**Kick-off: remote-controlled demolition robot with hydraulic breaker**

Demolition contractors and hire fleets want to take people away from the chisel in rooms where ceilings fall and excavators don't fit. We will build a tracked robot of the one-tonne class, driven by radio, at 150 a year.

What customers need:

- It drives through a doorway with 800 mm clear width and climbs a 20° ramp.
- It rides in a 1,250 kg goods lift with its breaker fitted, or hangs from one crane hook.
- From one stand it works right round itself on floors, walls and ceilings, with the tool square to the face. The tool tip reaches 3.2 m from the slewing centre and ceilings 3.6 m high.
- It carries tools of up to 140 kg at full reach without tipping.
- The breaker delivers at least 200 J a blow.
- It works indoors without exhaust, from a 400 V three-phase 32 A site socket. Rated power is 11 kW.
- It breaks all shift in air of 35 °C, in dust, spray and falling rubble.
- There is a stop on the machine and another on the remote, to ISO 13850. No single electrical fault may keep it running.

Hire fleets repair machines in the yard. Wear parts must come out with hand tools and a puller, and bought units must be ones that a local dealer stocks.

Works cost should stay below €42,000 a machine. Tooling for the whole product should stay below €80,000.

We have our own fabrication, machining, painting and assembly halls. Regular suppliers cover castings, forgings, extrusions, plastic and rubber mouldings, gears, springs, heat treatment, plating, electronics, hydraulics and electric drives.

The designer's answer:

**A machine narrower than its reach allows**

The doorway and the reach fight each other, so I start there. With 800 mm clear I allow 780 mm over the tracks. The outer track edge is then 390 mm from the middle. With a 140 kg tool out sideways, its centre of mass lies about 3.0 m from the slew axis. The tool alone tips with 140 × 2.6 = 364 kg·m about that edge. Body, turret and legs, about 790 kg, hold back only 790 × 0.39 = 308 kg·m. Wider tracks won't pass the door and ballast won't pass the lift, so the machine gets four folding outriggers.

Their foot pins stand 734 mm from the middle. The same body now gives 580 kg·m against about 410 from arm and tool. Each leg straddles a cross housing and has its cylinder inside. At the working pose a 63 mm bore at 16.5 MPa pushes 51 kN on a 94 mm lever, about 10 kN at the foot, where a quarter of the machine is 2.7 kN. Folded, the legs stay inside the track width.

**Three links, because a cylinder swings a joint only so far**

A breaker long enough for the work puts its tip 1.14 m beyond the tool pin. Two arm links totalling 1.9 m would cover the brief's distances. But a plain cylinder swings a joint by only 80 to 110°, so the tool would stand square to the face over only part of that range. I take three links of 722, 1,122 and 800 mm, and a rocker linkage that tilts the tool through about 130°.

With arm 1 fully forward, 53.5° above level, the reach is 190 + 722 cos 53.5° + 1,122 + 800 + 1,139 = 3,680 mm. Upward, the tip gets to about 4.3 m.

At full reach the tool makes 140 × 9.81 × 2.8 = 3.8 kNm about the arm's foot, and arm and linkage, taken as 190 kg, add about 2.0. The lift cylinder, 75/40 mm, has to hold this with its rod side: 52 kN on its shortest lever of 204 mm gives 10.6 kNm. At the first elbow about 4.6 kNm is needed. The 70 mm reach cylinder gives 9.3 at the worse end of its stroke. At the second elbow 2.1 kNm stands against 4.3. The surplus goes into pressing the breaker on.

To work right round, the turret runs on a toothed ball ring, with an oil swivel and slip ring on its axis. A slewing cylinder would be cheaper but can't turn endlessly. A 200 cm³ orbital motor through 17:86 teeth gives 2.1 kNm. If the machine leans 5°, the arm asks for 6.5 × sin 5° = 0.6.

**One pump, one pin size**

The breaker needs oil anyway, so tracks, legs, slew and arm use it too. The 11 kW motor draws 22 A and turns a 28 cm³ load-sensing pump at 1,450 rpm: 40 l/min. Full flow at 165 bar would ask for more than 11 kW, so the pump has a power limiter. Breaking takes 40 l/min at 135 bar, or 9 kW. Travel motors of 250 cm³ give 558 Nm each. On a 115 mm pitch radius that is 9.7 kN together, against 3.7 kN on the ramp.

Apart from the 25 mm pins at the feet of the leg cylinders, all main pivots are 35 mm pins of 42CrMo4, turned, induction-hardened and ground, in greased bronze bushes where an arm or leg turns. A stop beside a flat on the head keeps the pin still in its fork, so the bushes wear and the fork doesn't. One bore size saves tools and spares. The hardest case is the pin at the foot of arm 1, which the reach cylinder also uses. At relief, 77 kN bends it with 38.5 × 53 = 2,040 Nm, or 490 MPa. If the lift cylinder pulls at relief too, it adds up to 31.6 × 25 = 790 Nm, which makes 680 MPa. That is high but below the roughly 750 MPa yield of the core, provided the pin is tempered after rough turning. Bar thick enough for its 50 mm head, tempered whole, has only about 650. I turn its grease outlet to lie near the neutral axis. Its fatigue life isn't shown and has to be worked out before release.

**Plate where castings would cost patterns**

Arms could be steel castings. At 150 a year, patterns and core boxes for three arms eat the tooling budget, so arms, legs, frame and turret are S355 plate, laser-cut, bent and welded. Arm sides are 8 mm and flanges 6 mm, with doublers at the pins. Welding pulls plates about, so pin holes are bored in line afterwards. The slew ring's seats are milled after welding, the upper one in one set-up with the motor's pilot, because together they set the gear centres.

The covers are 4 mm ABS, formed over plugs and routed. Injection tools of this size would swallow the budget. Motors, valves, ring and swivel are catalogue units, and so are the cylinders, but for the guards' pads on three of them.

The breaker body earns its one pattern: it is a thick, branched shape in ductile iron, sand-cast over a single core. A hardened liner is shrunk in with 0.09 mm of interference, and the body closes its flats into oil galleries, which saves long cross drillings. The piston has a 49 mm land, 45 mm nose and 40 mm tail. Oil and nitrogen drive it with 13.5 × 334 + 2.2 × 1,257 = 7.3 kN over at least 35 mm, some 0.26 kJ before losses. I expect 240 J at 1,600 blows a minute. Tool bushes, seal and wiper come out through the nose.

**Oil, heat and hoses under falling rubble**

Steady breaking leaves about 4.6 kW in the oil. Cooler and surfaces shed 0.155 kW/K, so the oil stands 30 K above air that the motor has already warmed by 6 K: 71 °C on a 35 °C day.

The arm cylinders that face the rubble have steel guards, and their rod guards slide on acetal pads and brass bushes. The hoses for arm 3, tilt and breaker loop under the hood and climb arm 1 in one wrapped bundle through a strap. The breaker's two follow arm 2 to couplings under a small roof. The tilt cylinder's oil crosses arm 2 through two welded tubes, so its hoses needn't wrap round the box.

The supply cable is clamped on a guide at the rear. Each stop has two contacts: one in the supply of valves and contactor coil, one in the coil's return. The controller reads both, and the contactor's mirror contact, before it starts.

**Building and opening it**

Weldments are bored, painted and bushed first. Then come travel motors, wheels and tracks; legs; motor, pump, lower valves, tank, wired cabinet and cooler, with their cables; swivel, ring and turret; arm, linkage and breaker; upper valves, hoses and the turret's wiring; and covers last. The pump goes in and out through a hatch in the belly. The tank has a hand hole and a drain valve. The tool hooks on to two trunnions, and one lock pin with a spring clip keeps it there.

**Check against the brief**

- 800 mm doorway: met, 780 mm, with 10 mm a side for the driver to find.
- 20° ramp: met for force, and the outriggers leave about 24° of approach. Grip is to be tested.
- Goods lift: met for mass by estimate, 1,090 kg with breaker. The folded size has yet to be checked against a cabin. The crane ring is rated 1.5 t; how level the machine hangs is to be tested.
- Reach: met for distance, 3.25 m with arm 1 halted upright as called for below, and about 4.3 m upward. Pressing the chisel in costs 26 mm, so the switch on arm 1 must act less than 2° early. Slewing is endless. The tool stands square to floors and walls, but ceilings below about 3.6 m are missed: with arm 1 fully back, an upright tool has its tip no lower than about 590 + 549 + 723 + 636 + 1,136 = 3,634 mm. The tilt linkage must swing further back.
- 140 kg at full reach: met for the torque of all three arm joints. Stability is to be tested. Sideways the ratio is about 1.4. Ahead, where the front feet stand only 522 mm before the slew axis, I estimate 1.2. Excavators are held to 1.33, so a switch must halt arm 1 upright. That takes at least 140 × 0.43 = 60 off the 410 + 330 × 0.21 = 480 kg·m that arm and tool make about those feet, for a ratio near 1.4 or better, and leaves 190 + 1,122 + 800 + 1,139 = 3,251 mm of reach. The model below lacks this and every other change I call for, and isn't released without them.
- 200 J a blow: to be tested.
- 400 V, 32 A, 11 kW: met for running, 22 A for the motor and 1 A for the controls, with no exhaust. The contactor starts the motor straight on the line, at about seven times its current; if site fuses don't bear that in tests, a soft starter must go in.
- All-shift breaking at 35 °C: 71 °C oil by calculation, to be tested, as is the protection against dust, spray and rubble.
- Stops: partly missed. Both channels are in the circuit, and either one stops all movement or the pump. But there is only one contactor: if its contacts weld, the valves go dead while the pump keeps turning. The controller then refuses the next start. A second contactor in series, with its mirror contact read too, must cut the motor off; the rail is full, so the cabinet has to make room for it. The design has the remote's receiver but not yet the remote with its stop; both must be bought as a pair. Validation to ISO 13850 is to be done.
- Yard repair: partly missed. Pins, bushes, chisel, tool bushes and seals come out with hand tools and a puller, but the breaker's shrunk liner needs heat. Will the buyer accept a body swapped in the yard and relined in a workshop? Three arm cylinders carry pads for their guards, so a dealer won't stock them as they are. The pads must become clamps, whose grip under rubble is to be tested, so that stock cylinders fit. Whether dealers stock the slew ring, swivel, valve banks and motors is still to be asked. Some guards lie only 2.5 mm off their tubes and must be reshaped to let the clamps in.
- Cost and tooling: not costed; both sums, against €42,000 and €80,000, are due before release. Welded plate, formed covers, one main pin size and catalogue hydraulics serve them.

Weak spots still open: the lift cylinder passes under 4 mm above the swivel at full stroke, which the switch on arm 1 must prevent. The rocker's hollow edge sees an estimated 296 MPa at relief, to be tested once its fatigue life is calculated. The track adjuster's bolt head meets its nut after 17 mm, though the axle slot allows 21; a thin nut, 8 mm high, must make that 24. There are no joint sensors, so the operator steers by eye. With the legs up, though, an outstretched arm tips the machine, so switches on legs and arm must keep slew and arm dead until all four feet press on the floor, and keep the legs from lifting until the arm is drawn in.

design.py (build123d, millimetres) builds the pieces and their assembly, and ends with product, the parts list, where each made piece names the folder of its shop programs. Part 1 of 6:

FILE: design.py
"""Radio-controlled demolition robot of the one-tonne class, with a hydraulic breaker."""

import math
from collections import defaultdict
from functools import cache

from build123d import *


# An outline lists its corners anticlockwise: (x, y), (x, y, radius) where rounded, or (x, y, radius, EYE) where it wraps a circle about that point.
EYE = "eye"
EDGE_BREAK = 0.3  # on cut edges that a hand meets: by chamfer mill or tumbler, and on the other plates of the weldments by hand as their seams are dressed

# ---- Axes. The tracks run along y with the nose toward -y; the arm's sizes are (along, across) each link from its first pin.
SLEW_Y, SLEW_POSE = -170, 11
ARM_FOOT, LIFT_FOOT = (190, 590), (-110, 590)  # pins of arm 1 and cylinder 1, out from the slew axis and up
ARM1, ARM2, ARM3 = 722, 1122, 800
ARM1_POSE, ARM2_POSE, ARM3_POSE, TOOL_POSE = 125.5, 17.8, -28.6, -99.3
HORN = (764, 75)  # rod of cylinder 1, on arm 1
ARM2_LUGS = (230, -54), (402, -78)  # rod of cylinder 2, foot of cylinder 3
HEEL, CREST, ROCKER_PIVOT = (132, -177), (6, 104), (711, 11)  # on arm 3: rod of cylinder 3, foot of cylinder 4, rocker
ROCKER, ROCKER_MID, LINK = 277, (191, 62), 190
MOUNT_LINK, MOUNT_LOCK = (93, 177), (93, 97)
BREAKER_SEAT = (238, 77)  # middle of the breaker's flange, from the tip pin of arm 3
LEG_Y, LEG_PIVOT, LEG_ANCHOR, GUARD_HINGE = 692, (260, 185), (245, 294), (128, 368)
FOOT_PIN_Z = 80

# ---- Pivots: 35 e7 pins in H7 bores. A cap keeps each in its fork, and a stop welded beside the flat of its head keeps it from turning, so only the bushes wear
PIN, SMALL_PIN, PLAY, PRESS, LEAD_IN = 35, 25, 0.06, 0.08, 1
CAP_D, CAP_T, CAP_RECESS_D, CAP_RECESS, HEAD_RECESS, CAP_SCREW = 50, 10, 32, 5, 7, 10
CAP_ROOM = 2  # a pin ends so far inside its fork, whose plates scatter by 1.1, so the cap always seats on the fork; its bolt is drawn to 10 Nm only, with thread locker
STEP_D, STEP = 42, 5  # journal of a rod guard, under head and cap
HEAD_FLAT, STOP_PLAY, STOP_T, STOP_HALF = 21.5, 0.3, 6, [(13, 0), (13, 5), (5, 8)]
STOP_BRIDGE = (35, 55, 12, 15)  # over a guard's eye: its foot from and to, its beak's depth, its width
SMALL_CAP_D, SMALL_CAP_T, SMALL_CAP_SCREW, PULLER_THREAD = 40, 6, 6, 8
NIPPLE, FINE_PITCH, GREASE_HOLE, GREASE_DEPTH = 8, 1, 4, 76
BUSH_D, BUSH_L, BUSH_FLANGE_D, BUSH_FLANGE, END_FLOAT = 42, 30, 56, 2, 0.5
BUSH_CLOSES = 0.06  # as it is pressed in
BOSS_D, DOUBLER_D = 62, 60
CLIP_WIRE, CLIP_LOOP, CLIP_SLANT, CLIP_TIP, CLIP_POSE = 4, 18, 42, 36, -132
CLEARANCE = {3: 3.4, 4: 4.5, 5: 5.5, 6: 6.6, 8: 9, 10: 11, 12: 13.5, 16: 17.5}
COUNTERBORE, HEAD_SINK = {10: 17, 12: 20}, 10
PITCH = {3: 0.5, 4: 0.7, 5: 0.8, 6: 1, 8: 1.25, 10: 1.5, 12: 1.75, 16: 2}

# ---- Arm. Widths are half widths, from the arm's middle plane
SIDE_T, FLANGE_T, CHEEK_T, HEEL_T, FLANGE_BEND = 8, 6, 12, 15, 14
NARROW, WIDE = 53, 62  # outside of arms 1 and 3, and of arm 2
LINKAGE = 65  # inside of the rockers and of the tool mount
TOWER, TOWER_T, LIFT_LUG = 93, 15, 46
TOWER_PIN_CLOCK = 165  # flat and grease outlet of arm 1's pin stand square to the reach cylinder in mid swing, so the outlet lies on the neutral axis
ARM1_SIDE = [(0, 0, 48, EYE), (230, -12, 400), (475, -28, 400), (640, -45, 200), (ARM1, 0, 45, EYE), (*HORN, 38, EYE), (690, 55, 90), (537, 63, 400), (386, 87, 400), (170, 106, 200)]
ARM1_FRONT = [(62, 42), (335, -15, 60), (640, -43, 60), (752, -43, 37), (780, 32)]
ARM1_BACK = [(680, 36), (537, 61, 60), (386, 85, 60), (170, 103, 160), (58, 66)]
FOOT_DOUBLER = [(0, 0, 42, EYE), (140, 64, 25, EYE)]  # outside each side of arm 1, clear of the reach guard: takes the slew's twist from the boss into the box
HOSE_STRAP = [(18, 0), (18, 76), (124, 76), (124, 40)]
HOSE_STRAP_AT = 325
ARM2_SIDE = [(52, 46), (52, -30, 20), (125, -62, 60), (*ARM2_LUGS[0], 40, EYE), (305, -82, 120), (*ARM2_LUGS[1], 40, EYE), (505, -52, 120), (760, -41, 400), (1050, -30), (1050, 36), (786, 46, 400)]
ARM2_DOUBLER = [(112, -14.1), (130, -57, 20), (*ARM2_LUGS[0], 36, EYE), (305, -78, 120), (*ARM2_LUGS[1], 36, EYE), (503, -49), (503, -33.1), (370, -33.1), (280, -14.1)]  # inside each side, up to the belly
DOUBLER_T = 15
ARM2_TOP = [(1048, 35), (786, 45, 60), (56, 45)]
ARM2_BELLY = [(65, 35), (105, -14), (280, -14), (370, -33), (760, -33), (1040, -24), (1040, 28.8)]
ARM2_REAR_CHEEK = [(0, 0, 42, EYE), (142, -48, 25), (142, 40, 25)]
ARM2_FRONT_CHEEK = [(702, 0, 31, EYE), (1000, -27, 300), (ARM2, 0, 40, EYE), (1030, 31, 200)]
# A crane takes the machine by one ring on arm 2, which stands over the centre of mass when the arm is slewed over the nose
CRANE_AT, CRANE_PAD, CRANE_BLOCK, CRANE_RING, CRANE_WIRE = 400, (90, 116), (34, 34, 26), (66, 52), 14
CROSSINGS, CROSSING_D, HOSE_PORT, HOSE_PORT_DEPTH = [(612, -12), (636, 16)], 25, 18, 12  # tubes that take the tilt cylinder's oil through arm 2, M18 x 1.5
TWIN_CLAMP, TWIN_PITCH, CLAMP_PAD_T = (30, 53, 27), 29, 10  # DIN 3015-3 group 2
ARM2_CLAMP, ARM3_CLAMP = (880, 0, -15), (190, -30, 160)  # on the far sides: place, and the way of the hoses
COUPLING_AT, COUPLING_TILT, COUPLING_ROWS, COUPLING_OUT = (797, 0), -9, (-28, -90), 105
COUPLING_PLATE = [(WIDE + CHEEK_T, 18), (WIDE + CHEEK_T, -26), (80, -40), (80, -140, 12), (112, -140, 12), (134, -105, 20), (134, 4)]
UNION_STUB, UNION_NUT, COUPLER_SOCKET = 34, (30, 8), 18  # ISO 8434-1 bulkhead: its own nut holds it in the plate, and the coupler seats on its cone
COUPLER_AT = UNION_STUB - COUPLER_SOCKET
COUPLING_FOOT, COUPLING_FOOT_WINDOW = [(807, -20), (910, -20, 8), (914, 24, 8), (807, 24)], (824, -10, 872, 14, 8)
ROOF = [(690, 0), (1075, 0), (1010, 70, 40), (715, 70, 25)]
ROOF_AT, ROOF_TILT, ROOF_T = 30, 8, 4
ARM3_SIDE = [(0, 0, 45, EYE), (62, -88, 60), (*HEEL, 40, EYE), (208, -78, 110), (350, -41, 300), (540, -47, 600), (ARM3, 0, 40, EYE), (*ROCKER_PIVOT, 50, EYE), (645, 67, 200), (380, 45, 600), (150, 50, 120), (*CREST, 37, EYE)]
ARM3_TOP = [(668, 62), (380, 43, 60), (160, 47), (178, -78)]
ARM3_BELLY = [(192, -110), (209, -75, 40), (350, -39, 300), (540, -45, 60), (762, -39)]
ARM3_BROW, BROW_HOLE = [(-31, 112), (-43, 12)], (18, 18)  # from its top, and across
ROCKER_SIDE = [(0, 0, 43, EYE), (70, 16, 60), (150, 30, 150), (215, 8, 40), (ROCKER, 0, 37, EYE), (254, 104, 110), (62, 104, 170)]
ROCKER_WEB = [(237, 22), (270, 45)]  # beside the link's pin, so that its seams lie where the plates bend least
LINK_WEB_T, LINK_WEB = 20, 100
MOUNT_SIDE = [(0, 0, 39, EYE), (95, -8, 20), (168, 160, 20), (*MOUNT_LINK, 38, EYE)]
MOUNT_FLOOR = [(148, 152), (83, 12)]
TRUNNION_D, ADAPTER, ADAPTER_T, ADAPTER_PLATE_T = 60, 92, 15, 20
ADAPTER_CHEEK = [(218, -52), (218, -31), (165, -31, 17), (165, 5, 17), (218, 5), (218, 149), (165, 149, 17), (165, 185, 17), (218, 185), (218, 250), (85, 262, 40), (50, 215, 25), (66, 150, 60), (42, 66, 40), (30.2, 20),
                 (30.2, -30.2, 30), (-30.2, -30.2, 30), (-30.2, 30, 6), (-56, 24, 12), (-62, -35, 45), (-5, -78, 80), (100, -92, 200)]
ADAPTER_PLATE = (-137, 180, 110)  # rear, front, half width
ADAPTER_SEAT, ADAPTER_SEAT_AT = (40, 20), 30  # bar on which the mount lands with the lock holes in line
LOCK_CONE, LOCK_TAPER, LOCK_HEAD_L, LOCK_HANDLE = (33, 8), (13, 18), 50, (10, 100)  # diameter and length

# ---- Cylinders: bore, rod, tube, closed length, stroke, foot eye width, rod eye width, foot pin, start of the valve block
CYLINDERS = {"Lift": (75, 40, 85, 585, 375, 90, 88, PIN, 110), "Reach": (70, 40, 82, 532, 360, 88, 76, PIN, 250), "Fold": (63, 35, 73, 530, 360, 76, 88, PIN, 150),
             "Tilt": (63, 35, 73, 565, 310, 64, 118, PIN, 190), "Leg": (63, 35, 73, 378, 180, 74, 86, SMALL_PIN, 155)}
EYE_D, NECK, CYLINDER_BASE, PISTON_L, ROD_SHOWING, VALVE_BLOCK = 60, 34, 16, 32, 46, (60, 40, 14)
VALVE_PORTS, ELBOWED = (16, 44), ("Lift", "Tilt")  # along the valve block; the cylinders whose hoses leave it through elbows
PRESSURE, RELIEF = 16.5, 20  # MPa

# ---- Rod guards: inside half width, web's distance from the rod, outline of the flanges
GUARD_T, GUARD_BEND, GUARD_SCREW = 3, 6, 6
ROD_PAD, BARREL_PAD = (-42, -14, 34), (98, 122, 24)  # on the cylinder: from, to, half width
ROD_SCREWS, BARREL_SCREWS = [(x, z) for x in (-35, -21) for z in (24, -24)], [(110, 14), (110, -14)]
# A rod guard slides in two slots, between a plastic slide and two headed bushes on the barrel's head
SLIDE_BACK, SLIDE_SPREAD, SLIDE, SLIDE_PAD, SLIDE_BUSH = 80, 24, (24, 72, 3), (9, 34), (10, 6.5, 22, 3)  # the bush: neck and head, across and high
REACH_GUARD = (63, 46, [(0, 0, 33, EYE), (-12, 38), (-12, 50), (-465, 50), (-465, 0, 10), (-440, -26, 20), (-95, -22, 10), (-70, -8, 20)])
FOLD_ROD_GUARD = (69, 47.5, [(0, 0, 33, EYE), (-12, 39), (-12, 52), (-490, 52), (-490, 38), (-405, -28, 30)])
FOLD_BARREL_GUARD = (63, 39, [(0, 0, 33, EYE), (440, -24, 10), (440, 43), (45, 43), (45, 32)])
TILT_ROD_GUARD = (60, 47.5, [(0, 0, 30, EYE), (-10, 39), (-10, 52), (-505, 52), (-505, 38), (-395, -34, 15), (-60, -30)])
TILT_BARREL_GUARD = (54, 39, [(0, 0, 33, EYE), (440, -28, 10), (440, 43), (28, 43), (28, 32)])
GUARD_RELIEF = (-90, 0, 34, 60, 36, 80)  # lets the sides of arm 2 past the web
HOSE_CUT_OUT = (-520, -295, -50, 18)  # in the far flange of a rod guard
HOSE_RELIEF = [(-470, -360, 34, 60), (-470, -420, -50, 60)]  # in the web and the near flange, for the reach cylinder's hoses as it closes
GUARD_WINDOW = [(135, -14, 8), (265, -14, 8), (265, 16, 8), (135, 16, 8)]
GUARD_SLOT = (-112, 6, -66, 22, 5)

# ---- Breaker. z runs up its axis from the flange, x forward. Rows: z, rear, front, half width, corner chamfer
BREAKER_ROWS = [(0, -115, 115, 102, 14), (-24, -115, 115, 102, 14), (-44, -74, 74, 64, 18), (-75, -62, 66, 64, 18), (-400, -58, 58, 62, 20), (-450, -90, 56, 66, 20), (-530, -90, 56, 66, 20), (-545, -64, 58, 68, 20), (-592, -60, 52, 62, 20)]
BREAKER_L, BREAKER_DRAFT, BREAKER_BOLT, BREAKER_BOLTS, BREAKER_FLANGE = 592, 5, 16, (90, 78), 24
NUT_SEAT = (64.5, 20)  # milled step under the flange: from the middle, high
NOSE_SLOTS = [(0, -445, -535, 10, -82), *[(y, -478, -504, 14, -83) for y in (27, -27)]]  # in the bulge: y, from, to, width, floor
GAUGE_PORT, GAUGE_THREAD, GAUGE_SEAT = (-57, 0, -250), 14, 24  # M14 x 1.5 port, ISO 9974, into the pressure gallery
LINER_D, LINER_END, CARRIER_D, NOSE_BORE, NOSE_BORE_TOP = 80, -330, 62, 70, -420
# The shrink fit presses with 30 MPa or more, against 20 of oil at relief. What still creeps along it meets the return gallery, which runs out at the liner's lower end.
LINER_FIT, LINER_CLOSES = 0.09, 0.04  # its bores are ground larger by as much as the honed body closes them
HEAD_L, GAS_FLOOR, GAS_D, GAS_ROOF = 95, -57, 68, 10  # the shut nitrogen room over the piston's tail, which is let down before the adapter comes off
GAS_CAP_BORE, GAS_CAP_D, GAS_CAP_LOW, GAS_CAP_FLANGE, GAS_CAP_TOP = 50, 64, -20, 6, 22
# Pressure always stands under the piston's lower land, and lifts it against the nitrogen over its tail (charged to 12 bar, 17 to 27 in work), which gives that work back in the blow.
# After 35 mm that land opens the pilot groove: the sleeve rises, shuts the exhaust and lets pressure onto the larger ring above. 4 mm before the blow the piston's waist drains the pilot groove,
# and the sleeve drops. The latch hole keeps the sleeve up and the bleed keeps it down in between. 40 l/min at 135 bar, with 60 bar in the accumulator, give 1600 blows a minute of 240 J
VALVE_D, VALVE_SKIRT_D, VALVE_BORE, VALVE_L, VALVE_SKIRT_L, VALVE_SHIFT, VALVE_GUIDE_L = 57, 54, 44, 45, 28, 12, 22
VALVE_SEAT, STRIKE_Z, GROOVE_DEPTH = -HEAD_L - VALVE_L - VALVE_SHIFT, -278, 4  # STRIKE_Z: the piston's lowest edge at the blow
STRIKE = 22  # a blow that finds no chisel runs on so far, the last 20 mm in a closed ring of oil that brakes it at 470 bar
LINER_STEP = STRIKE_Z - STRIKE
FEED, DRAIN, PILOT, LIFTING, LEAKAGE = (VALVE_SEAT + 10.5, 10), (STRIKE_Z + 55.5, 6), (STRIKE_Z + 38.5, 6), (STRIKE_Z + 3.5, 10), (LINER_STEP - 22, 4)  # ports in a groove: z, diameter
EXHAUST = (VALVE_SEAT + 47, 4)
LATCH, SIGNAL, BLEED = (VALVE_SEAT + 32, 4), (VALVE_SEAT + 25.5, 6), (VALVE_SEAT + 25, 1.5)  # plain ports: z, diameter
# Flats on the liner for pressure, return and pilot oil, by angle: depth, from, to, and each port with its distance off the middle
GALLERIES = {204: (6, -115, -283, [(*LATCH, 0), (*FEED, -12), (*FEED, 0), (*FEED, 12), (*LIFTING, -6), (*LIFTING, 6)]),
             312: (4, -101, LINER_END, [(*EXHAUST, off) for off in (-12, -6, 0, 6, 12)] + [(*port, 0) for port in (BLEED, DRAIN, LEAKAGE)]), 70: (3, -121, -246, [(*SIGNAL, 0), (*PILOT, 0)])}
PISTON_TAIL, PISTON_LAND, PISTON_WAIST, PISTON_NOSE, PISTON_STROKE = 40, 49, 43, 45, 65
PISTON_TIP, PISTON_EDGES = -416, (38, 68, 82)  # the edges of its lands, above the lowest
PISTON_CONE, SHOULDER_ROUND, WAIST_ROUND = 3.5, 4, 2.5
CHISEL_D, CHISEL_TOP, CHISEL_L, CHISEL_POINT, CHISEL_TIP, CHISEL_PLAY = 45, -420, 478, 70, 8, 0.2
CHISEL_HEAD, THRUST_BORE, THRUST_Z = 37, 39, -436  # the feed goes from the chisel's 45 degree shoulder into a seat all round the upper bush
RETAINER_D, RETAINER_L, RETAINER_AT, RETAINER_FREE = 20, 132, (-24, -492), 6  # it only keeps the chisel from falling out
RETAINER_LOCK, RETAINER_LOCK_Y, TOOL_NIPPLE = (8, 50), 42, (10, 66, -492)
SEAL_GROOVE, STEP_SEAL, NOSE_SEAL_Z, TAIL_SEAL_Z, GAS_SEAL_Z = (4.2, 5.35), (2.6, 3.53), -338, -73, -63  # ISO 7425-2 groove; PTFE ring and O-ring cord
WIPER_GROOVE, WIPER_Z = (5, 4), -358  # ISO 6195 groove
HEAD_RING, HEAD_RING_Z, PORT_RING, PORT_RING_SEAT = (75, 3), -86, (15, 2.5), (20, 2)  # O-rings: bore, cord
CAP_RING, CAP_RING_Z, CARRIER_RING, CARRIER_RING_Z = (63, 3), -13, (57, 3), -348
RING_LEAD_IN = (3.5, 2)  # ISO 3601-2, 16 degrees, at both mouths of the carrier's bore: its length, and the radius into the bore
CARRIER_PLAY, CARRIER_LAND_END, CARRIER_SKIRT, PULLER_GROOVE = 0.3, -365, 50, (-408, 6, 2)  # the groove: z, width, depth
UPPER_BUSH_L, LOWER_BUSH_L, COLLAR_D, COLLAR_T = 60, 75, 78, 18
BUSH_LOCK, BUSH_LOCKS_Z = (8, 80), (-462, -562)  # each tool bush slides in, and a spring pin in its groove keeps it there
DOME_Z, DOME_D, DOME_BOSS, DOME_SEAT, DOME_T, DOME_BOLTS = -135, 144, 152, -98, 24, 118
DOME_ROOM, DOME_FLOOR, DOME_LIP, DOME_COVE, OIL_ROOM_DEPTH, GAS_ROOM_DEPTH, DOME_PORT, BUTTON = 86, 52, 6, 12, 17, 11, 22, (32, 3)
BEAD_D, BEAD, BEAD_GROOVE = 99, (3.5, 3), (5, 2.5)  # width and height
DIAPHRAGM_D, DIAPHRAGM_T, DIAPHRAGM_SEAT, GAS_VALVE, GAS_VALVE_AT, GAS_VALVE_SINK = 102.5, 3, 2.5, 10, (0, 16), 3
PORT_FACE, PORT_Z, PORT_BLOCK_T, PORTS_X, PORT_OUT, PORT_THREAD, OIL_WAY = -70, -115, 74, (-26, 26), 56, 22, 12
PORT_BLOCK = [(-47, 26, 8), (-47, -22, 20), (0, -60, 24), (47, -22, 20), (47, 26, 8)]
PORT_SCREWS, PORT_SCREW_DEPTH, PORT_DEPTH, OIL_WAY_Z = [(0, 10), (0, -34)], 19, 15, -14
DOME_PATTERN, DOME_SCREW_DEPTH = (8, 22.5), 20

# ---- Lower frame, in (y, z)
FRAME, FRAME_T, BELLY_Z, BELLY_T, TRAY_Z, PAN_T, PAN_BEND = 170, 10, 72, 6, 320, 5, 10
SEAT_Z, SEAT_T, SEAT_D = 468, 22, 436
PAN_R, PAN_Y = 500, -628
FRAME_NOSE = PAN_Y + PAN_R - math.sqrt((PAN_R - PAN_T) ** 2 - (FRAME + FRAME_T) ** 2)
FRAME_SIDE = [(-644, 180), (-470, BELLY_Z, 20), (535, BELLY_Z, 20), (644, 180), (644, 285), (595, 285), (595, TRAY_Z), (180, TRAY_Z), (180, 402), (-25, 402, 12), (-45, SEAT_Z - SEAT_T), (-400, SEAT_Z - SEAT_T),
              (FRAME_NOSE, 440), (FRAME_NOSE, 330, 20), (-644, 285)]
BELLY = [(-641, 181), (-470, BELLY_Z + 2), (535, BELLY_Z + 2), (641, 179)]
BELLY_HATCH_Y, BELLY_WINDOW, BELLY_HATCH, BELLY_HATCH_SCREWS = -52, (114, 110), (140, 136), (127, 100)  # half sizes
FRAME_CABLE_HOLES, GROMMET = [(-425, 420), (-270, 420)], (30, 22, 2)  # hole, bore, lip
LASHING_EYES, LASHING_EYE_D = [(-540, 335), (600, 235)], 40  # for lashings and a tow rope
BULKHEAD_Y, BULKHEAD_T = -372, 10
BULKHEAD_WINDOW = [(-140, 110, 25), (140, 110, 25), (140, 275, 25), (-140, 275, 25)]
TRAY_Y, TRAY_KNEE, WING_ROOT, WING_KNEE, LIP_Z, LIP_END = (180, 595), (335, 405), 392, 432, 468, 555
WING_PLAN = [(170, -591), (282, -530), (330, -450), (362, -215), (390, -215), (390, 175), (170, 175)]
REAR_PLATE_EDGE = [(120, 408, 10), (FRAME + FRAME_T, 365, 20)]  # clear of the motor's air inlet and the tank's outlet
DRIVER_HOLE = 18
PAN_FACE = [(250, 352, 8), (266, 374), (282, 396), (298, 418), (314, 440), (314, 467)]  # half of the flat blank
VENTS, VENT_TOP, VENT_PITCH, VENT_SLANT, VENT_W, TOW_SLOT = 4, (278, 432), 30, (-34, -48), 12, (90, 14, 374)

# ---- Outriggers
HOUSING, HOUSING_T, HOUSING_TOP, HOUSING_CAP = 48, 10, 360, (100, 325, 4)  # cap: half length, lower edge, thickness
HOUSING_HALF = [(100, 186, 300), (215, 162, 40), (*LEG_PIVOT, 44, EYE), (*LEG_ANCHOR, 42, EYE), (165, HOUSING_TOP, 40)]
HOUSING_FLOOR = [(-215, 166), (-100, 190), (100, 190), (215, 166)]
HATCH_Z, HATCH, HATCH_T, HATCH_SCREWS, HATCH_WINDOW = 260, (238, 98), 4, (106, 35), (180, 70)
HINGE_TUBE_D, HINGE_PIN, HINGE_PIN_L, HINGE_BORE = 22, 12, 140, 12.5
LEG_IN, LEG_T, RING_T = 55, 6, 8
LEG_DOUBLER = [(0, 0, 42, EYE), (70, -34, 25), (86, 12, 60), (62, 54, 20)]
LEG_BACK, LEG_TOE = 150, (476, 97)  # the leg's back runs along x
LEG_SIDE = [(0, 0, 48, EYE), (139, -33, 200), (478, 50, 30), (528, 78, 25), (512, 126), (512, 152), (150, 152), (150, 126), (95, 104, 40), (52, 60, 40)]
GUARD_REST = 195  # where the guard's lip lies on the leg's back; it stays on it to the end of the cylinder's stroke
LEG_BELLY = [(62, -39), (139, -30), (342, 20)]
LEG_BELLY_NOTCH = (55, 25, 12)  # takes the cylinder's valve and pipe as the leg folds: depth, half width, corner
LEG_GUARD_IN, LEG_GUARD_T = 63, 4
LEG_GUARD_KNEE, LEG_GUARD_STOP = (140, 20), 95  # its heel meets the housing short of dead centre, so it always falls back on the leg
LEG_GUARD_SKIRT = [(0, 0, 20, EYE), (122, -20, 14), (182, -116, 12), (262, -140, 10), (282, -113, 10), (359, -139)]
FOOT, FOOT_T, SOLE_T, FOOT_LUG, FOOT_LUG_T, FOOT_SHIFT = (160, 160), 10, 20, 44, 10, 16
FOOT_LUG_SIDE = [(-50, -50), (84, -50), (84, -42), (0, 0, 34, EYE), (-50, -42)]

# ---- Tracks: rubber track 180 x 72 x 35 on a sprocket of 10 teeth
TRACK_X, TRACK_Y, TRACK_W, TRACK_PITCH, TRACK_LINKS, SPROCKET_TEETH = 300, 6, 180, 72, 35, 10
WHEEL_Z, WHEEL_Y = 143, (TRACK_LINKS - SPROCKET_TEETH) * TRACK_PITCH / 4
WHEEL_R, BELT_T, RIB_H, RIB_W, GUIDE_H, GUIDE_GAP = 107, 16, 12, 34, 18, 34
SPROCKET_T, TOOTH_H, TOOTH_W, HUB_D, HUB_L = 20, 14, 26, 70, 50
ROLLER_R, ROLLERS_Y, TREAD_W, IDLER_T, WHEEL_HUB_D = 55, (-190, -50, 90, 230), 32, 25, 68
BEARING, BEARING_FIT = (25, 52, 15), 0.01  # 6205 with C3 clearance, on a bare k5 journal and in an N7 bore
AXLE_SHOULDER, AXLE_BOLT = 31, 12
WHEEL_SEAL, SPACER_L = (32, 7), 8.5  # DIN 3760 AS, bore and width; it runs on the spacer that shuts the bearing in against beam or fork
BEAM, BEAM_T, BEAM_TOP, BEAM_Y, BEAM_ARMS_Y, BEAM_ARM, BEAM_ARM_Z = 36, 8, 205, (-332, 314), (-170, 200), (100, 60, 6), 165
BEAM_SIDE = [(-WHEEL_Y - 15, WHEEL_Z, 42, EYE), (-320, 98, 60), (-230, 64, 30), (284, 64, 30), (BEAM_Y[1], 105, 20), (BEAM_Y[1], BEAM_TOP), (-344, BEAM_TOP, 60)]
FORK_T, FORK_L, FORK_W, FORK_BAR_T, ADJUSTER, ADJUSTER_Y, TAKE_UP = 6, 131, 50, 16, 16, -297, 21
FORK = BEAM - 0.5  # half width of fork and roller axles: they slide in freely, and their bolts then draw the open beam on to them
SPANNER_WINDOW = (-280, 110, -214, 178, 12)
ORBIT_SHAFT, TRAVEL_KEY, SLEW_KEY = 32, (10, 8, 45), (10, 8, 36)  # DIN 6885 keys
TRAVEL_PILOT, TRAVEL_BOLTS, TRAVEL_FLANGE, SLEW_FLANGE = 108, 104, 15, 18

# ---- Slew drive
MODULE, RING_TEETH, PINION_TEETH, BACKLASH, ROOT_ROUND, PINION_W = 5, 86, 17, 0.3, 2, 40
RING_H, RING_STEP, RING_RACE, RING_BORE, RING_OUTER_BOLTS, RING_INNER_BOLTS, RING_BOLTS, RING_SINK = 42, 10, 345, 270, 382, 305, 12, 16
RING_PILOT, RING_RECESS, RING_PLAY = 410, 3, 0.1
SAE_A_PILOT, SAE_A_BOLTS, PILOT_PLAY = 82.55, 106.4, 0.05  # SAE J744 flange
SLEW_MOTOR_AT = (0, MODULE * (RING_TEETH + PINION_TEETH) / 2)
DECK_Z, DECK_SEAT_T, DECK_T, DECK_GROOVE = SEAT_Z + RING_H + RING_STEP - RING_RECESS, 20, 12, (RING_BORE - RING_PLAY, RING_RACE + 3)
DECK_SEAT = [(0, 0, 202, EYE), (*SLEW_MOTOR_AT, 72, EYE)]
FIXTURE_HOLE, SEAT_FIXTURE, DECK_FIXTURE = 5.5, (426, 6), (200, 6)  # circles of screws that hold the weldments on the mill
DECK_TOP = DECK_Z + DECK_SEAT_T
SWIVEL_D, SWIVEL_BOLTS, SWIVEL_NECK, SWIVEL_FLATS = 96, 122, 80, 70
SWIVEL_HOLE, SWIVEL_FLOAT = SWIVEL_D + 0.4, 0.5

# ---- Covers
COVER_T, COVER_DRAFT, COVER_SCREW, SEAM, WASHER = 4, 3, 5, 3, (18, 2, 5.5)
HOOD_Z, HOOD_R, HOOD_SHOULDER, RIM_T, RIM_TOP = 592, 361, 60, 5, 618
HOOD_PROFILE = [(420, 562), (205, 672, 250), (85, 856, 230), (-420, 866)]
HOOD_SLOT_HALF = 135  # the hose strap of arm 1 swings through it
HOOD_SLOT = [(-322, -HOOD_SLOT_HALF, 100), (420, -HOOD_SLOT_HALF), (420, HOOD_SLOT_HALF), (-322, HOOD_SLOT_HALF, 100)]
DOOR_EDGE, DOOR_TOP, DOOR_CORNER = -146, 788, 60
HOOD_SCREWS, DOOR_SCREWS, HOOD_SCREW_Z = (67, 104), (145, 172), 608  # angles from the arm
HOOD_PLUG, HOOD_PLUGS = 14, [(73.5, 703), (71, 632)]  # angle, height
RIM_GAP, HOOD_STAY = 63.5, (21, 14, 803)  # the stay: half width, its screws from the middle and up
BODY_Z, BODY_HALF, BODY_TOP, BODY_REAR, BODY_CORNER, BODY_EDGE, BODY_SCREW_Z = 443, 382, 586, 620, 40, 14, 456
BODY_SCREWS_Y, NOSE_SCREW_X, NOSE_SCREW_Y, NOSE_OPENING, BODY_OPENING = (-120, 430), 282, -195, 358, 367
NOSE_FACE_ANGLE, NOSE_FLANK, NOSE_DRAFT = 39, 85, 2.5
# Levels of the nose's inside: z, reach ahead of the slew axis, radius of the face, half width, taper of the flanks
NOSE_ROWS = [(400, 461, 503, 380.1, 9), (425, 460, 502, 378.8, 9), (450, 459, 501, 377.6, 9), (472, 458, 500, 376.4, 9), (492, 456.5, 498.5, 375.3, 9), (511, 445, 486, 374.3, 9),
             (530, 425, 460, 373, 8.5), (550, 401, 425, 370, 6.5), (570, 377, 386, 363, 3), (585, 352, 352, 351, 0)]
HUMP_PROFILE = [(-28, 500), (611, 500), (599, 764, 40), (335, 752, 120)]
HUMP_SCOOP = [(318, 600), (606, 800)]  # radius from the slew axis and z of a hollow in its front, which the guard of cylinder 2 slews through at full reach
HUMP_SECTION = [(-368, 500), (368, 500), (295, 790), (-295, 790)]
HUMP_ROUND, HUMP_BLEND = 35, 5
AIR_WINDOW = (134, 734, 24)  # for cooler, motor and cable: half width, top, corner

# ---- Power pack: IEC 132 B35 motor, bell housing, SAE B pump
MOTOR_AT, MOTOR_L, MOTOR_D, MOTOR_HEIGHT = (0, 190, 363), 396, 258, 132
MOTOR_FLANGE, MOTOR_FLANGE_T, MOTOR_BOLTS, MOTOR_SPIGOT, MOTOR_SHAFT, MOTOR_KEY = 300, 14, 265, 230, (38, 80), (10, 8, 70)
MOTOR_FEET_X, MOTOR_FEET_Y, MOTOR_FOOT_T = 108, (89, 267), 14
TERMINAL_BOX = (55, 22, 122, 188)  # half width, from and to behind the flange, top above the shaft
BELL_L, BELL_FLANGE_T, BELL_D, SAE_B_PILOT, SAE_B_BOLTS, PUMP_L, PUMP_FLANGE_T, PUMP_SHAFT, PUMP_KEY = 135, 16, 196, 101.6, 146, 168, 13, (22.2, 41), (6.35, 6.35, 25)
COUPLING_D, BUFFER, BEARER_T, BEARER_W = 80, (50, 20), 12, 50
BUFFERS_X, BUFFERS_Y, MOTOR_RAIL, MOTOR_RAIL_T = 142, (232, 542), (84, 210, 164, 564, 10), 10  # the buffers stand outside the motor, where a driver reaches their screws

# ---- Tank, cooler and valves
TANK_Y, TANK_T, TANK_LID_T, TANK_FOOT = (208, 568), 3, 8, (120, 24, 5)
TANK_SECTION = [(-282, 625), (-366, 535), (-366, 410), (-324, TRAY_Z), (-142, TRAY_Z), (-142, 625)]
TANK_SCREWS_X, SUCTION_AT, SUCTION_THREAD, GLASS_AT, GLASS_THREAD = (-295, -215), (-255, 444), 33, (-255, 570), 22
DRAIN_AT, DRAIN_THREAD, OUTLET_AT, SUCTION_TUBE = (-185, 460), 18, (-160, 336), (30, 290)  # the pump's case drain, the outlet at the floor, and the suction tube
BAFFLE_Y, BAFFLE = 370, [(-318, 350), (-145, 350), (-145, 600), (-280, 600), (-318, 540)]  # the oil goes round its outer edge, the sludge under it and the air over it
HAND_HOLE_AT, HAND_HOLE, HAND_COVER_D, HAND_COVER_SCREWS, HAND_GASKET = (-240, 530), 110, 154, (134, 6), (2, 1.7)  # gasket: free and squeezed
FILTER_AT, FILTER_HOLE, FILTER_SCREWS, FILTER_FLANGE_T, BREATHER_AT, SENSOR_AT, LID_THREAD = (-210, 305), 68, 90, 8, (-210, 520), (-215, 445), 22
FILTER_POSE = 55
# Steady breaking puts 4.6 of the motor's 11 kW into the oil. The cooler sheds 0.125 kW/K through its stand, and tank, cylinders and breaker 0.03: 61 C in air of 25 C that the motor has warmed by 6 K
COOLER, COOLER_Z, COOLER_SCREWS, COOLER_HEADER, COOLER_PORT_Z, FAN = (276, 80, 240), 621, (124, 70), 28, 100, (225, 55)
STAND_SCREWS = [(132, 426), (160, 426)]
COOLER_STAND, MOTOR_INLET = [(170, 410, 6), (170, 445), (140, 475), (140, 726, 10)], 230
AIR_WAY, AIR_PITCH, GRILLE_BAR, GRILLE_BARS = 8, 12, 5, 6  # a bar stands behind every third tube of the core
CABLE_Z, CABLE_ENTRY, SUPPLY_D, SIGNAL_D, POWER_GLAND, SIGNAL_GLAND = 510, (78, 486), 16, 7, 25, 16
GLAND_SIZES = {POWER_GLAND: (30, 29, 10, 32, 6), SIGNAL_GLAND: (19, 22, 8, 22, 5)}  # across flats, height and thread; across flats and height of the nut
LOWER_BANK_Z, LOWER_BANK_SECTIONS, UPPER_BANK_AT, UPPER_BANK_SECTIONS, SECTION_W, BANK_FOOT_T = 335, 3, (-30, -209), 6, 36, 10
SELECTOR_Y, SELECTOR = 135, (150, 90, 45)
ELBOWS = {"Short elbow": (20, 50, 20), "Long elbow": (48, 50, 20), "Short main elbow": (24, 58, 26), "Long main elbow": (54, 58, 26)}  # drop, tail, ferrule
# The upper bank's sections from the rear: the elbows of the inner and the outer port, and the way they point
BANK_LINES = {"Slew": ("Short elbow", "Short elbow", 180), "Lift": ("Long elbow", "Long elbow", 200), "Breaker": ("Long main elbow", "Short main elbow", -45),
              "Tilt": ("Long elbow", "Short elbow", -45), "Fold": ("Long elbow", "Short elbow", -45), "Reach": ("Short elbow", "Short elbow", 0)}

CABINET_AT, CABINET, CABINET_T, LID_T, CABINET_LIP, GASKET_T = (150, 215, TRAY_Z), (154, 335, 335), 2, 4, 24, 3
CABINET_SCREWS_X, DOOR_SCREWS_Y, DOOR_SCREW_INSET, DOOR_SPACER = (204, 284), (40, 295), 16, (8, 2, 4.3)
RAIL_Z, RAIL_Y, RAIL_SCREWS_Y = 100, (8, 327), (150, 268)  # EN 60715 rail, 35 x 7.5
RAIL_UNITS = {"supply": (14, 60, 100, 96), "breaker": (78, 54, 84, 72), "relay": (134, 22.5, 90, 90), "starter": (160, 45, 128, 92), "motor": (216, 40, 60, 90), "mains": (260, 64, 84, 72)}  # from y, width, height, depth
POWER_GLANDS, FRONT_GLANDS, BACK_GLANDS = [(192, 222), (222, 268)], [(94, 215), (94, 250), (94, 285)], [(218, 308), (186, 308)]
EARTH_AT, CABINET_BOND, FRAME_BOND = (280, 24), (94, 150), (145, 150)  # earth studs: inside the cabinet, on its front wall and on the wing
BOARD, BOARD_AT, BOARD_HOLES, BOARD_T, STANDOFF, STANDOFF_D = (150, 110), (95, 250), [(70, 50), (-70, 50), (-70, -50), (70, -50), (25, -50), (25, 50)], 1.6, 12, 4.2
SOCKETS = {"J1": (-8, -46), "J2": (52, 40), "J3": (30, 24), "J4": (40, -46), "J5": (-42, 0), "J6": (-42, 35), "J7": (-42, -35), "J8": (62, 18), "J9": (62, -10)}
STOP_AT, STOP_HOLE, RECEIVER_AT, ROOF_HOLE, ROOF_SCREWS = (235, 460), 56, (235, 345), 26, 42
ROOF_RING, ROOF_GROOVE = (30, 2.5), (35.6, 29, 2)  # an O-ring seals each unit on the roof: bore, cord; its groove outside, inside and deep
CABINET_DRAIN, CABINET_DRAIN_AT, TRAY_DRAIN = 20, (115, 70), 34
SWITCH_AT, SWITCH_SHAFT, SWITCH_BUSH, SWITCH_NUT, SWITCH_PLATE = (292, 85), (6, 158), (22, 10), (27, 5), (60, 10)  # the main switch in the door: sizes across and along its shaft
SWITCH_NOTCH = (462, 56)  # in the tray's side, for a hand and a padlock: from y, and up the slope
TIE_MOUNT, FLOOR_TIES, WING_TIES = (25, 7), [(40, 195), (20, 150)], [(95, 20), (95, -290), (60, 0), (60, -180)]  # on the wing: out from its root, y
LAMP_AT, LAMP_D, LAMP_L = (270, TOWER + TOWER_T, 705), 76, 54
LAMP_BRACKET = [(LAMP_AT[1], DECK_TOP), (LAMP_AT[1] + 15, DECK_TOP), (*LAMP_AT[1:], 15, EYE), (TOWER, 640), (LAMP_AT[1], 620)]
GUIDE, GUIDE_T, GUIDE_W, GUIDE_SCREWS = [(742, 370), (662, 370), (662, 430), (880, 640), (950, 640)], 8, 50, (692, 718)
CLAMP, CLAMP_SCREWS, CLAMPS_AT = (42, 30, 33), 26, (179, 50)  # DIN 3015-1 group 2; along the guide's slope and along its tip


# ---------------------------------------------------------------- Sketches and features

def polar(length, angle, start=(0, 0)):
    return start[0] + length * math.cos(math.radians(angle)), start[1] + length * math.sin(math.radians(angle))


def heading(a, b):
    return math.degrees(math.atan2(b[1] - a[1], b[0] - a[0]))


def carried(point, origin, angle):
    """A link's own point in the plane of the arm."""
    return polar(math.hypot(*point), heading((0, 0), point) + angle, origin)


def corner_angle(a, b, opposite):
    """The angle of a triangle between its sides a and b."""
    return math.degrees(math.acos((a * a + b * b - opposite * opposite) / (2 * a * b)))


def box_outline(x0, y0, x1, y1, radius=0):
    return [(x0, y0, radius), (x1, y0, radius), (x1, y1, radius), (x0, y1, radius)]


def slot_outline(a, b, width):
    return [(*a, width / 2, EYE), (*b, width / 2, EYE)]


def both_sides(half):
    return [*half, *[(-x, *rest) for x, *rest in reversed(half)]]


def four(x, y):
    return [(x, y), (-x, y), (-x, -y), (x, -y)]


def bolt_circle(diameter, count, start=0):
    return [polar(diameter / 2, start + 360 * k / count) for k in range(count)]


def sized(points, diameter):
    return [(*point, diameter) for point in points]


def contour(corners, plane=Plane.XY):
    """The sketch of an outline: straight edges that run tangent into its arcs."""
    wraps = [c[2] if c[-1] == EYE else 0 for c in corners]
    ways = [heading(a, b) + math.degrees(math.asin((ra - rb) / math.dist(a[:2], b[:2])))
            for a, b, ra, rb in zip(corners, corners[1:] + corners[:1], wraps, wraps[1:] + wraps[:1])]
    arcs = []
    for corner, wrap, way_in, way_out in zip(corners, wraps, ways[-1:] + ways, ways):
        if wrap:
            arcs.append((polar(wrap, way_in - 90, corner), polar(wrap, way_out - 90, corner), way_in))
        else:
            back = (corner[2] if len(corner) > 2 else 0) * abs(math.tan(math.radians(way_out - way_in) / 2))
            arcs.append((polar(-back, way_in, corner), polar(back, way_out, corner), way_in))
    with BuildSketch(plane) as sketch:
        with BuildLine():
            for (start, end, way), following in zip(arcs, arcs[1:] + arcs[:1]):
                if math.dist(start, end) > 1e-6:
                    TangentArc(start, end, tangent=polar(1, way))
                Line(end, following[0])
        make_face()
    return sketch.sketch


def band(path, thickness, radius):
    """The outline of a bent sheet seen on edge; the metal lies left of the path. A corner's third size is its own inside radius."""
    ways = [heading(a, b) for a, b in zip(path, path[1:])]
    near, far = [path[0][:2]], [polar(thickness, ways[0] + 90, path[0])]
    for corner, way_in, way_out in zip(path[1:], ways, ways[1:]):
        turn, inside = (way_out - way_in + 180) % 360 - 180, corner[2] if len(corner) > 2 else radius
        near.append((*corner[:2], inside + thickness * (turn > 0)))
        far.append((*polar(thickness / math.cos(math.radians(turn / 2)), way_in + turn / 2 + 90, corner), inside + thickness * (turn < 0)))
    return [*near, path[-1][:2], polar(thickness, ways[-1] + 90, path[-1]), *reversed(far)]


def bore_through(holes):
    """Holes (x, y, diameter) along z through the piece being built."""
    for x, y, diameter in holes:
        with Locations((x, y)):
            Hole(diameter / 2)


def rod_at(start, way, diameter, length, mode=Mode.ADD):
    """A round boss or hole of the piece being built."""
    with Locations(Plane(start, z_dir=way)):
        Cylinder(diameter / 2, length, align=(Align.CENTER, Align.CENTER, Align.MIN), mode=mode)


def hole_at(start, way, diameter, depth):
    rod_at(start, way, diameter, depth, Mode.SUBTRACT)


def tapped_at(start, way, thread, depth):
    """A blind thread, drilled three pitches deeper."""
    hole_at(start, way, thread, depth)
    hole_at(start, way, thread - PITCH[thread], depth + 3 * PITCH[thread])


def block_at(x0, x1, y0, y1, z0, z1, mode=Mode.ADD):
    with Locations((x0, y0, z0)):
        Box(x1 - x0, y1 - y0, z1 - z0, align=Align.MIN, mode=mode)


def hexagon(across_flats, plane=Plane.XY):
    return contour(bolt_circle(across_flats / math.cos(math.radians(30)), 6), plane)


def plate(outline, thickness, holes=(), windows=()):
    with BuildPart() as piece:
        extrude(contour(outline), thickness, dir=(0, 0, 1))
        for window in windows:
            extrude(contour(window), thickness, dir=(0, 0, 1), mode=Mode.SUBTRACT)
        bore_through(holes)
    return piece.part


def strip(path, thickness, half_width, radius=FLANGE_BEND):
    with BuildPart() as piece:
        extrude(contour(band(path, thickness, radius)), half_width, both=True)
    return piece.part


def turned(profile, lead_in=LEAD_IN):
    """A round piece about z from its half section (diameter, z, and a radius where it is rounded), with the edges of both end faces chamfered."""
    with BuildPart() as piece:
        revolve(contour([(diameter / 2, *rest) for diameter, *rest in profile], Plane.XZ), Axis.Z)
        if lead_in:
            ends = piece.edges().filter_by(GeomType.CIRCLE).group_by(Axis.Z)
            chamfer(ends[0] + ends[-1], lead_in)
    return piece.part


def sleeve(outside, bore, z0, z1, lead_in=LEAD_IN):
    return turned([(bore, z0), (outside, z0), (outside, z1), (bore, z1)], lead_in)


def gear_sketch(teeth, plane=Plane.XY):
    """Involute teeth, 20 degrees, with a tooth on +x."""
    pitch = MODULE * teeth / 2
    base, root, tip = pitch * math.cos(math.radians(20)), pitch - 1.25 * MODULE, pitch + MODULE
    roll = lambda r: math.degrees(math.tan(math.acos(base / r)) - math.acos(base / r))
    half = lambda r: 90 / teeth - math.degrees(BACKLASH / 2 / pitch) + roll(pitch) - roll(r)
    radii = [max(base, root) + (tip - max(base, root)) * k / 4 for k in range(5)]
    foot = half(radii[0]) + math.degrees(ROOT_ROUND / root) * (root < base)
    with BuildSketch(plane) as sketch:
        with BuildLine():
            for angle in (360 * k / teeth for k in range(teeth)):
                for side in (-1, 1):
                    Spline([polar(r, angle + side * half(r)) for r in radii])
                    if root < base:
                        TangentArc(polar(base, angle + side * half(base)), polar(root + ROOT_ROUND, angle + side * (half(base) + 0.2)), tangent=polar(-1, angle + side * half(base)))
                        RadiusArc(polar(root + ROOT_ROUND, angle + side * (half(base) + 0.2)), polar(root, angle + side * foot), side * ROOT_ROUND)
                ThreePointArc([polar(tip, angle + side * half(tip)) for side in (-1, 0, 1)])
                Line(polar(root, angle + foot), polar(root, angle + 360 / teeth - foot))
        make_face()
    return sketch.sketch


X, Y, Z = Vector(1, 0, 0), Vector(0, 1, 0), Vector(0, 0, 1)
SLOPE = math.tan(math.radians(COVER_DRAFT))

# ---------------------------------------------------------------- Pins and bushes

def pin(span, step=0):
    """A headed pin for a fork that is span wide, with its flat for the stop, its thread for the cap and its greaseway."""
    head, tip, shank = -span / 2 - step, span / 2 - CAP_ROOM, PIN - PLAY
    journal = [(STEP_D, head), (STEP_D, -span / 2)] if step else []
    floor = head - CAP_T + HEAD_RECESS
    with BuildPart() as piece:
        add(turned([(0, floor), (CAP_RECESS_D, floor), (CAP_RECESS_D, head - CAP_T), (CAP_D, head - CAP_T), (CAP_D, head), *journal, (shank, -span / 2), (shank, tip), (0, tip)]))
        block_at(HEAD_FLAT, CAP_D, -CAP_D, CAP_D, head - CAP_T, head, Mode.SUBTRACT)
        tapped_at((0, 0, tip), -Z, CAP_SCREW, 20)
        hole_at((0, 0, floor), Z, NIPPLE, 8)
        hole_at((0, 0, floor), Z, NIPPLE - FINE_PITCH, GREASE_DEPTH + GREASE_HOLE)
        hole_at((0, 0, floor + GREASE_DEPTH), X, GREASE_HOLE, PIN)
    return piece.part


def make_long_pin():
    return pin(2 * (TOWER + TOWER_T))


def make_elbow_pin():
    return pin(2 * (WIDE + CHEEK_T))


def make_short_pin():
    return pin(2 * (LEG_IN + LEG_T))


def make_leg_pin():
    return pin(2 * (LEG_IN + LEG_T + RING_T))


def make_linkage_pin():
    return pin(2 * (LINKAGE + CHEEK_T))


def make_lug_pin():
    return pin(2 * WIDE, STEP)


def make_heel_pin():
    return pin(2 * (NARROW + HEEL_T), STEP)


def make_crest_pin():
    return pin(2 * NARROW, STEP)


def make_pin_stop():
    return plate([(HEAD_FLAT + STOP_PLAY + out, -along) for along, out in both_sides(STOP_HALF)], STOP_T)


def bridge_stop(high):
    """Reaches over a guard's eye to a pin's head that stands so high above the plate."""
    (near, far, beak, wide), face = STOP_BRIDGE, HEAD_FLAT + STOP_PLAY
    return plate([(near, 0), (far, 0), (far, high + beak, 8), (face, high + beak), (face, high), (near, high)], wide)


def make_bridge_stop():
    return bridge_stop(STEP)


def make_heel_stop():
    return bridge_stop(HEEL_T + STEP)


def cap(step):
    hole, top = CLEARANCE[CAP_SCREW], step + CAP_T
    journal = [(STEP_D, 0), (STEP_D, step)] if step else []
    return turned([(hole, 0), *journal, (CAP_D, step), (CAP_D, top), (CAP_RECESS_D, top), (CAP_RECESS_D, top - CAP_RECESS), (hole, top - CAP_RECESS)])


def make_pin_cap():
    return cap(0)


def make_guard_cap():
    return cap(STEP)


def make_anchor_pin():
    head, tip, shank = -HOUSING - SMALL_CAP_T, HOUSING - END_FLOAT, SMALL_PIN - PLAY
    with BuildPart() as piece:
        add(turned([(0, head), (SMALL_CAP_D, head), (SMALL_CAP_D, -HOUSING), (shank, -HOUSING), (shank, tip), (0, tip)]))
        tapped_at((0, 0, tip), -Z, SMALL_CAP_SCREW, 14)
        tapped_at((0, 0, head), Z, PULLER_THREAD, 14)
    return piece.part


def make_anchor_cap():
    hole, sink = CLEARANCE[SMALL_CAP_SCREW], 2.24 * SMALL_CAP_SCREW  # ISO 10642 head
    return turned([(hole, 0), (SMALL_CAP_D, 0), (SMALL_CAP_D, SMALL_CAP_T - LEAD_IN), (SMALL_CAP_D - 2 * LEAD_IN, SMALL_CAP_T), (sink, SMALL_CAP_T), (hole, SMALL_CAP_T - (sink - hole) / 2)], 0)


LOCK_HOLE, HANDLE_HOLE = ADAPTER + ADAPTER_T + 3, 13 - ADAPTER - ADAPTER_T - LOCK_HEAD_L


def make_lock_pin():
    head, shank, (point, taper) = -ADAPTER - ADAPTER_T, SMALL_PIN - 0.3, LOCK_TAPER
    back, tip, edge = head - LOCK_HEAD_L, LOCK_HOLE + 6 + taper, 2 * LEAD_IN
    with BuildPart() as piece:
        add(turned([(0, back), (SMALL_CAP_D - 2 * edge, back), (SMALL_CAP_D, back + edge), (SMALL_CAP_D, head), (shank, head), (shank, tip - taper), (point, tip), (0, tip)], 0))
        hole_at((-SMALL_PIN, 0, LOCK_HOLE), X, CLEARANCE[CLIP_WIRE], 2 * SMALL_PIN)
        hole_at((-SMALL_CAP_D, 0, HANDLE_HOLE), X, LOCK_HANDLE[0], 2 * SMALL_CAP_D)
    return piece.part


def make_bush():
    bore = PIN + BUSH_CLOSES
    with BuildPart() as bush:
        add(turned([(bore, -BUSH_L), (BUSH_D + PRESS, -BUSH_L), (BUSH_D + PRESS, 0), (BUSH_FLANGE_D, 0), (BUSH_FLANGE_D, BUSH_FLANGE), (bore, BUSH_FLANGE)], LEAD_IN / 2))
        hole_at((0, 0, -BUSH_L / 2), X, GREASE_HOLE, BUSH_D)
    return bush.part


def boss_end(fork):
    """Where a bushed boss ends inside a fork of that half width."""
    return fork - BUSH_FLANGE - END_FLOAT


def make_elbow_boss():
    return sleeve(BOSS_D, BUSH_D, -boss_end(WIDE), boss_end(WIDE))


def make_linkage_boss():
    return sleeve(BOSS_D, BUSH_D, -boss_end(LINKAGE), boss_end(LINKAGE))


def make_leg_boss():
    return sleeve(BOSS_D, BUSH_D, -boss_end(LEG_IN), boss_end(LEG_IN))


FOOT_NIPPLE = (BOSS_D / 2, 0, boss_end(TOWER) - BUSH_L / 2)


def make_foot_boss():
    with BuildPart() as boss:
        add(sleeve(BOSS_D, BUSH_D, NARROW - SIDE_T, boss_end(TOWER)))
        hole_at(FOOT_NIPPLE, -X, NIPPLE, BOSS_D / 2)
    return boss.part


def ring_plate(diameter, thickness, bore):
    with BuildPart() as ring:
        with BuildSketch():
            Circle(diameter / 2)
            Circle(bore / 2, mode=Mode.SUBTRACT)
        extrude(amount=thickness)
    return ring.part


def make_horn_doubler():
    return ring_plate(BOSS_D, RING_T, PIN)


def make_heel_doubler():
    return ring_plate(BOSS_D, HEEL_T, PIN)


def make_crest_doubler():
    return ring_plate(DOUBLER_D, CHEEK_T, PIN)


def make_toe_doubler():
    return ring_plate(DOUBLER_D, RING_T, PIN)


# ---------------------------------------------------------------- Arm

BOSS_HOLE, CROSSING_HOLE = BOSS_D + 0.3, CROSSING_D + 0.3


def make_arm_1_side():
    return plate(ARM1_SIDE, SIDE_T, [(0, 0, BOSS_HOLE), (ARM1, 0, BOSS_HOLE), (*HORN, PIN)])


def make_arm_1_front():
    return strip(ARM1_FRONT, FLANGE_T, NARROW - SIDE_T)


def make_arm_1_back():
    return strip(ARM1_BACK, FLANGE_T, NARROW - SIDE_T)


def make_foot_doubler():
    return plate(FOOT_DOUBLER, CHEEK_T, [(0, 0, BOSS_HOLE)])


def make_hose_strap():
    return strip(HOSE_STRAP[::-1], FLANGE_T, 12, 8)


def make_arm_2_side():
    return plate(ARM2_SIDE, SIDE_T, sized(ARM2_LUGS, PIN) + sized(CROSSINGS, CROSSING_HOLE))


def make_arm_2_doubler():
    return plate(ARM2_DOUBLER, DOUBLER_T, sized(ARM2_LUGS, PIN))


CROSSING_END = WIDE + 4


def make_crossing_tube():
    with BuildPart() as tube:
        add(sleeve(CROSSING_D, HOSE_PORT - 1.5, -CROSSING_END, CROSSING_END, 0))
        for side in (1, -1):
            hole_at((0, 0, side * CROSSING_END), -side * Z, HOSE_PORT, HOSE_PORT_DEPTH + 3)
    return tube.part


def make_clamp_pad():
    long, wide, _ = TWIN_CLAMP
    return plate(sized(four(long / 2, wide / 2), 4), CLAMP_PAD_T, [(0, 0, 8)])


def make_twin_clamp():
    """Both halves and their cover plate, drawn shut on two hoses."""
    long, wide, high = TWIN_CLAMP
    with BuildPart() as clamp:
        extrude(contour(sized(four(long / 2, wide / 2), 4)), high, dir=Z)
        for side in (1, -1):
            hole_at((-long / 2, side * TWIN_PITCH / 2, high / 2), X, SERVICE_HOSE, long)
        bore_through([(0, 0, CLEARANCE[8])])
    return clamp.part


def make_crane_pad():
    return plate(sized(four(CRANE_PAD[0] / 2, CRANE_PAD[1] / 2), 10), CHEEK_T)


def make_crane_block():
    long, wide, high = CRANE_BLOCK
    sole = -CRANE_WIRE / 2
    with BuildPart() as block:
        extrude(contour(both_sides([(long / 2, sole), (long / 2, sole + high, 14)])), wide / 2, both=True)
        extrude(contour(slot_outline((0, 0), (0, -high), CRANE_WIRE + 0.2)), wide, both=True, mode=Mode.SUBTRACT)
    return block.part


def make_crane_ring():
    (long, wide), bend = CRANE_RING, 8
    loop = contour([(0, -wide / 2, bend), (long, -wide / 2, 3 * bend), (long, wide / 2, 3 * bend), (0, wide / 2, bend)], Plane.XZ).wire()
    with BuildPart() as ring:
        with BuildSketch():
            Circle(CRANE_WIRE / 2)
        sweep(path=loop)
    return ring.part


def make_arm_2_top():
    return strip(ARM2_TOP, FLANGE_T, WIDE - SIDE_T)


def make_arm_2_belly():
    return strip(ARM2_BELLY, FLANGE_T, WIDE - SIDE_T)


def make_rear_cheek():
    return plate(ARM2_REAR_CHEEK, CHEEK_T, [(0, 0, PIN)])


def make_front_cheek():
    return plate(ARM2_FRONT_CHEEK, CHEEK_T, [(ARM2, 0, PIN)])


def make_coupling_plate():
    return plate(COUPLING_PLATE, FLANGE_T, [(COUPLING_OUT, row, PORT_THREAD + 0.5) for row in COUPLING_ROWS])


def make_coupling_foot():
    return plate(COUPLING_FOOT, FLANGE_T, windows=[box_outline(*COUPLING_FOOT_WINDOW)])


def make_coupling_roof():
    return plate(ROOF, ROOF_T)


def make_arm_3_side():
    return plate(ARM3_SIDE, SIDE_T, sized([(0, 0), ROCKER_PIVOT, (ARM3, 0)], BOSS_HOLE) + sized([HEEL, CREST], PIN))


def make_arm_3_top():
    return strip(ARM3_TOP, FLANGE_T, NARROW - SIDE_T)


def make_arm_3_belly():
    return strip(ARM3_BELLY, FLANGE_T, NARROW - SIDE_T)


def make_arm_3_brow():
    way, (down, diameter) = heading(*ARM3_BROW), BROW_HOLE
    with BuildPart() as brow:
        add(strip(ARM3_BROW, FLANGE_T, NARROW - SIDE_T))
        hole_at(polar(down, way, ARM3_BROW[0]), polar(1, way + 90), diameter, FLANGE_T)
    return brow.part


def make_rocker():
    return plate(ROCKER_SIDE, CHEEK_T, sized([(0, 0), ROCKER_MID, (ROCKER, 0)], PIN))


def make_rocker_web():
    """Makes one fork of the two rockers."""
    return strip(ROCKER_WEB, CHEEK_T, LINKAGE)


def make_link_web():
    return plate(box_outline(BOSS_D / 2, -LINK_WEB / 2, LINK - BOSS_D / 2, LINK_WEB / 2), LINK_WEB_T)


def make_mount_side():
    return plate(MOUNT_SIDE, CHEEK_T, [(0, 0, PIN), (*MOUNT_LINK, PIN), (*MOUNT_LOCK, SMALL_PIN)])


def make_mount_floor():
    return strip(MOUNT_FLOOR, CHEEK_T, LINKAGE)


def make_trunnion():
    return sleeve(TRUNNION_D, PIN, LINKAGE + CHEEK_T, TOWER + TOWER_T)


def make_lock_boss():
    """Its cone steers the mount in between the adapter's cheeks."""
    root, tip, (point, cone) = LINKAGE + CHEEK_T, ADAPTER - END_FLOAT, LOCK_CONE
    mouth = SMALL_PIN + 2 * LEAD_IN
    return turned([(mouth, root), (TRUNNION_D, root), (TRUNNION_D, tip - cone), (point, tip), (mouth, tip), (SMALL_PIN, tip - LEAD_IN), (SMALL_PIN, root + LEAD_IN)], 0)


def channel(inside, web, outline, thickness, radius):
    """A channel along x: its web lies across +y, and its flanges are cut to the outline."""
    outside, top = inside + thickness, web + thickness
    with BuildPart() as piece:
        extrude(contour(band([(-web, -outside), (top, -outside), (top, outside), (-web, outside)], thickness, radius), Plane.YZ), ARM2, both=True)
        extrude(contour(outline), 2 * outside, both=True, mode=Mode.INTERSECT)
    return piece.part


def guard(sizes, screws, window=None, cut_out=0, stroke=0, journal=STEP_D):
    with BuildPart() as piece:
        add(channel(*sizes, GUARD_T, GUARD_BEND))
        bore_through([(0, 0, journal + 0.5)])
        for x, z in screws:
            hole_at((x, 0, z), Y, CLEARANCE[GUARD_SCREW], EYE_D)
        for z in (SLIDE_SPREAD, -SLIDE_SPREAD) if stroke else ():
            extrude(contour(slot_outline((-SLIDE_BACK - stroke - 2, z), (2 - SLIDE_BACK, z), SLIDE_BUSH[0] + 1), Plane.XZ), EYE_D, dir=Y, mode=Mode.SUBTRACT)
        if window:
            extrude(contour(window), 2 * WIDE, both=True, mode=Mode.SUBTRACT)
        if cut_out:
            block_at(*HOSE_CUT_OUT, *sorted((0, 2 * cut_out * WIDE)), Mode.SUBTRACT)
    return piece.part
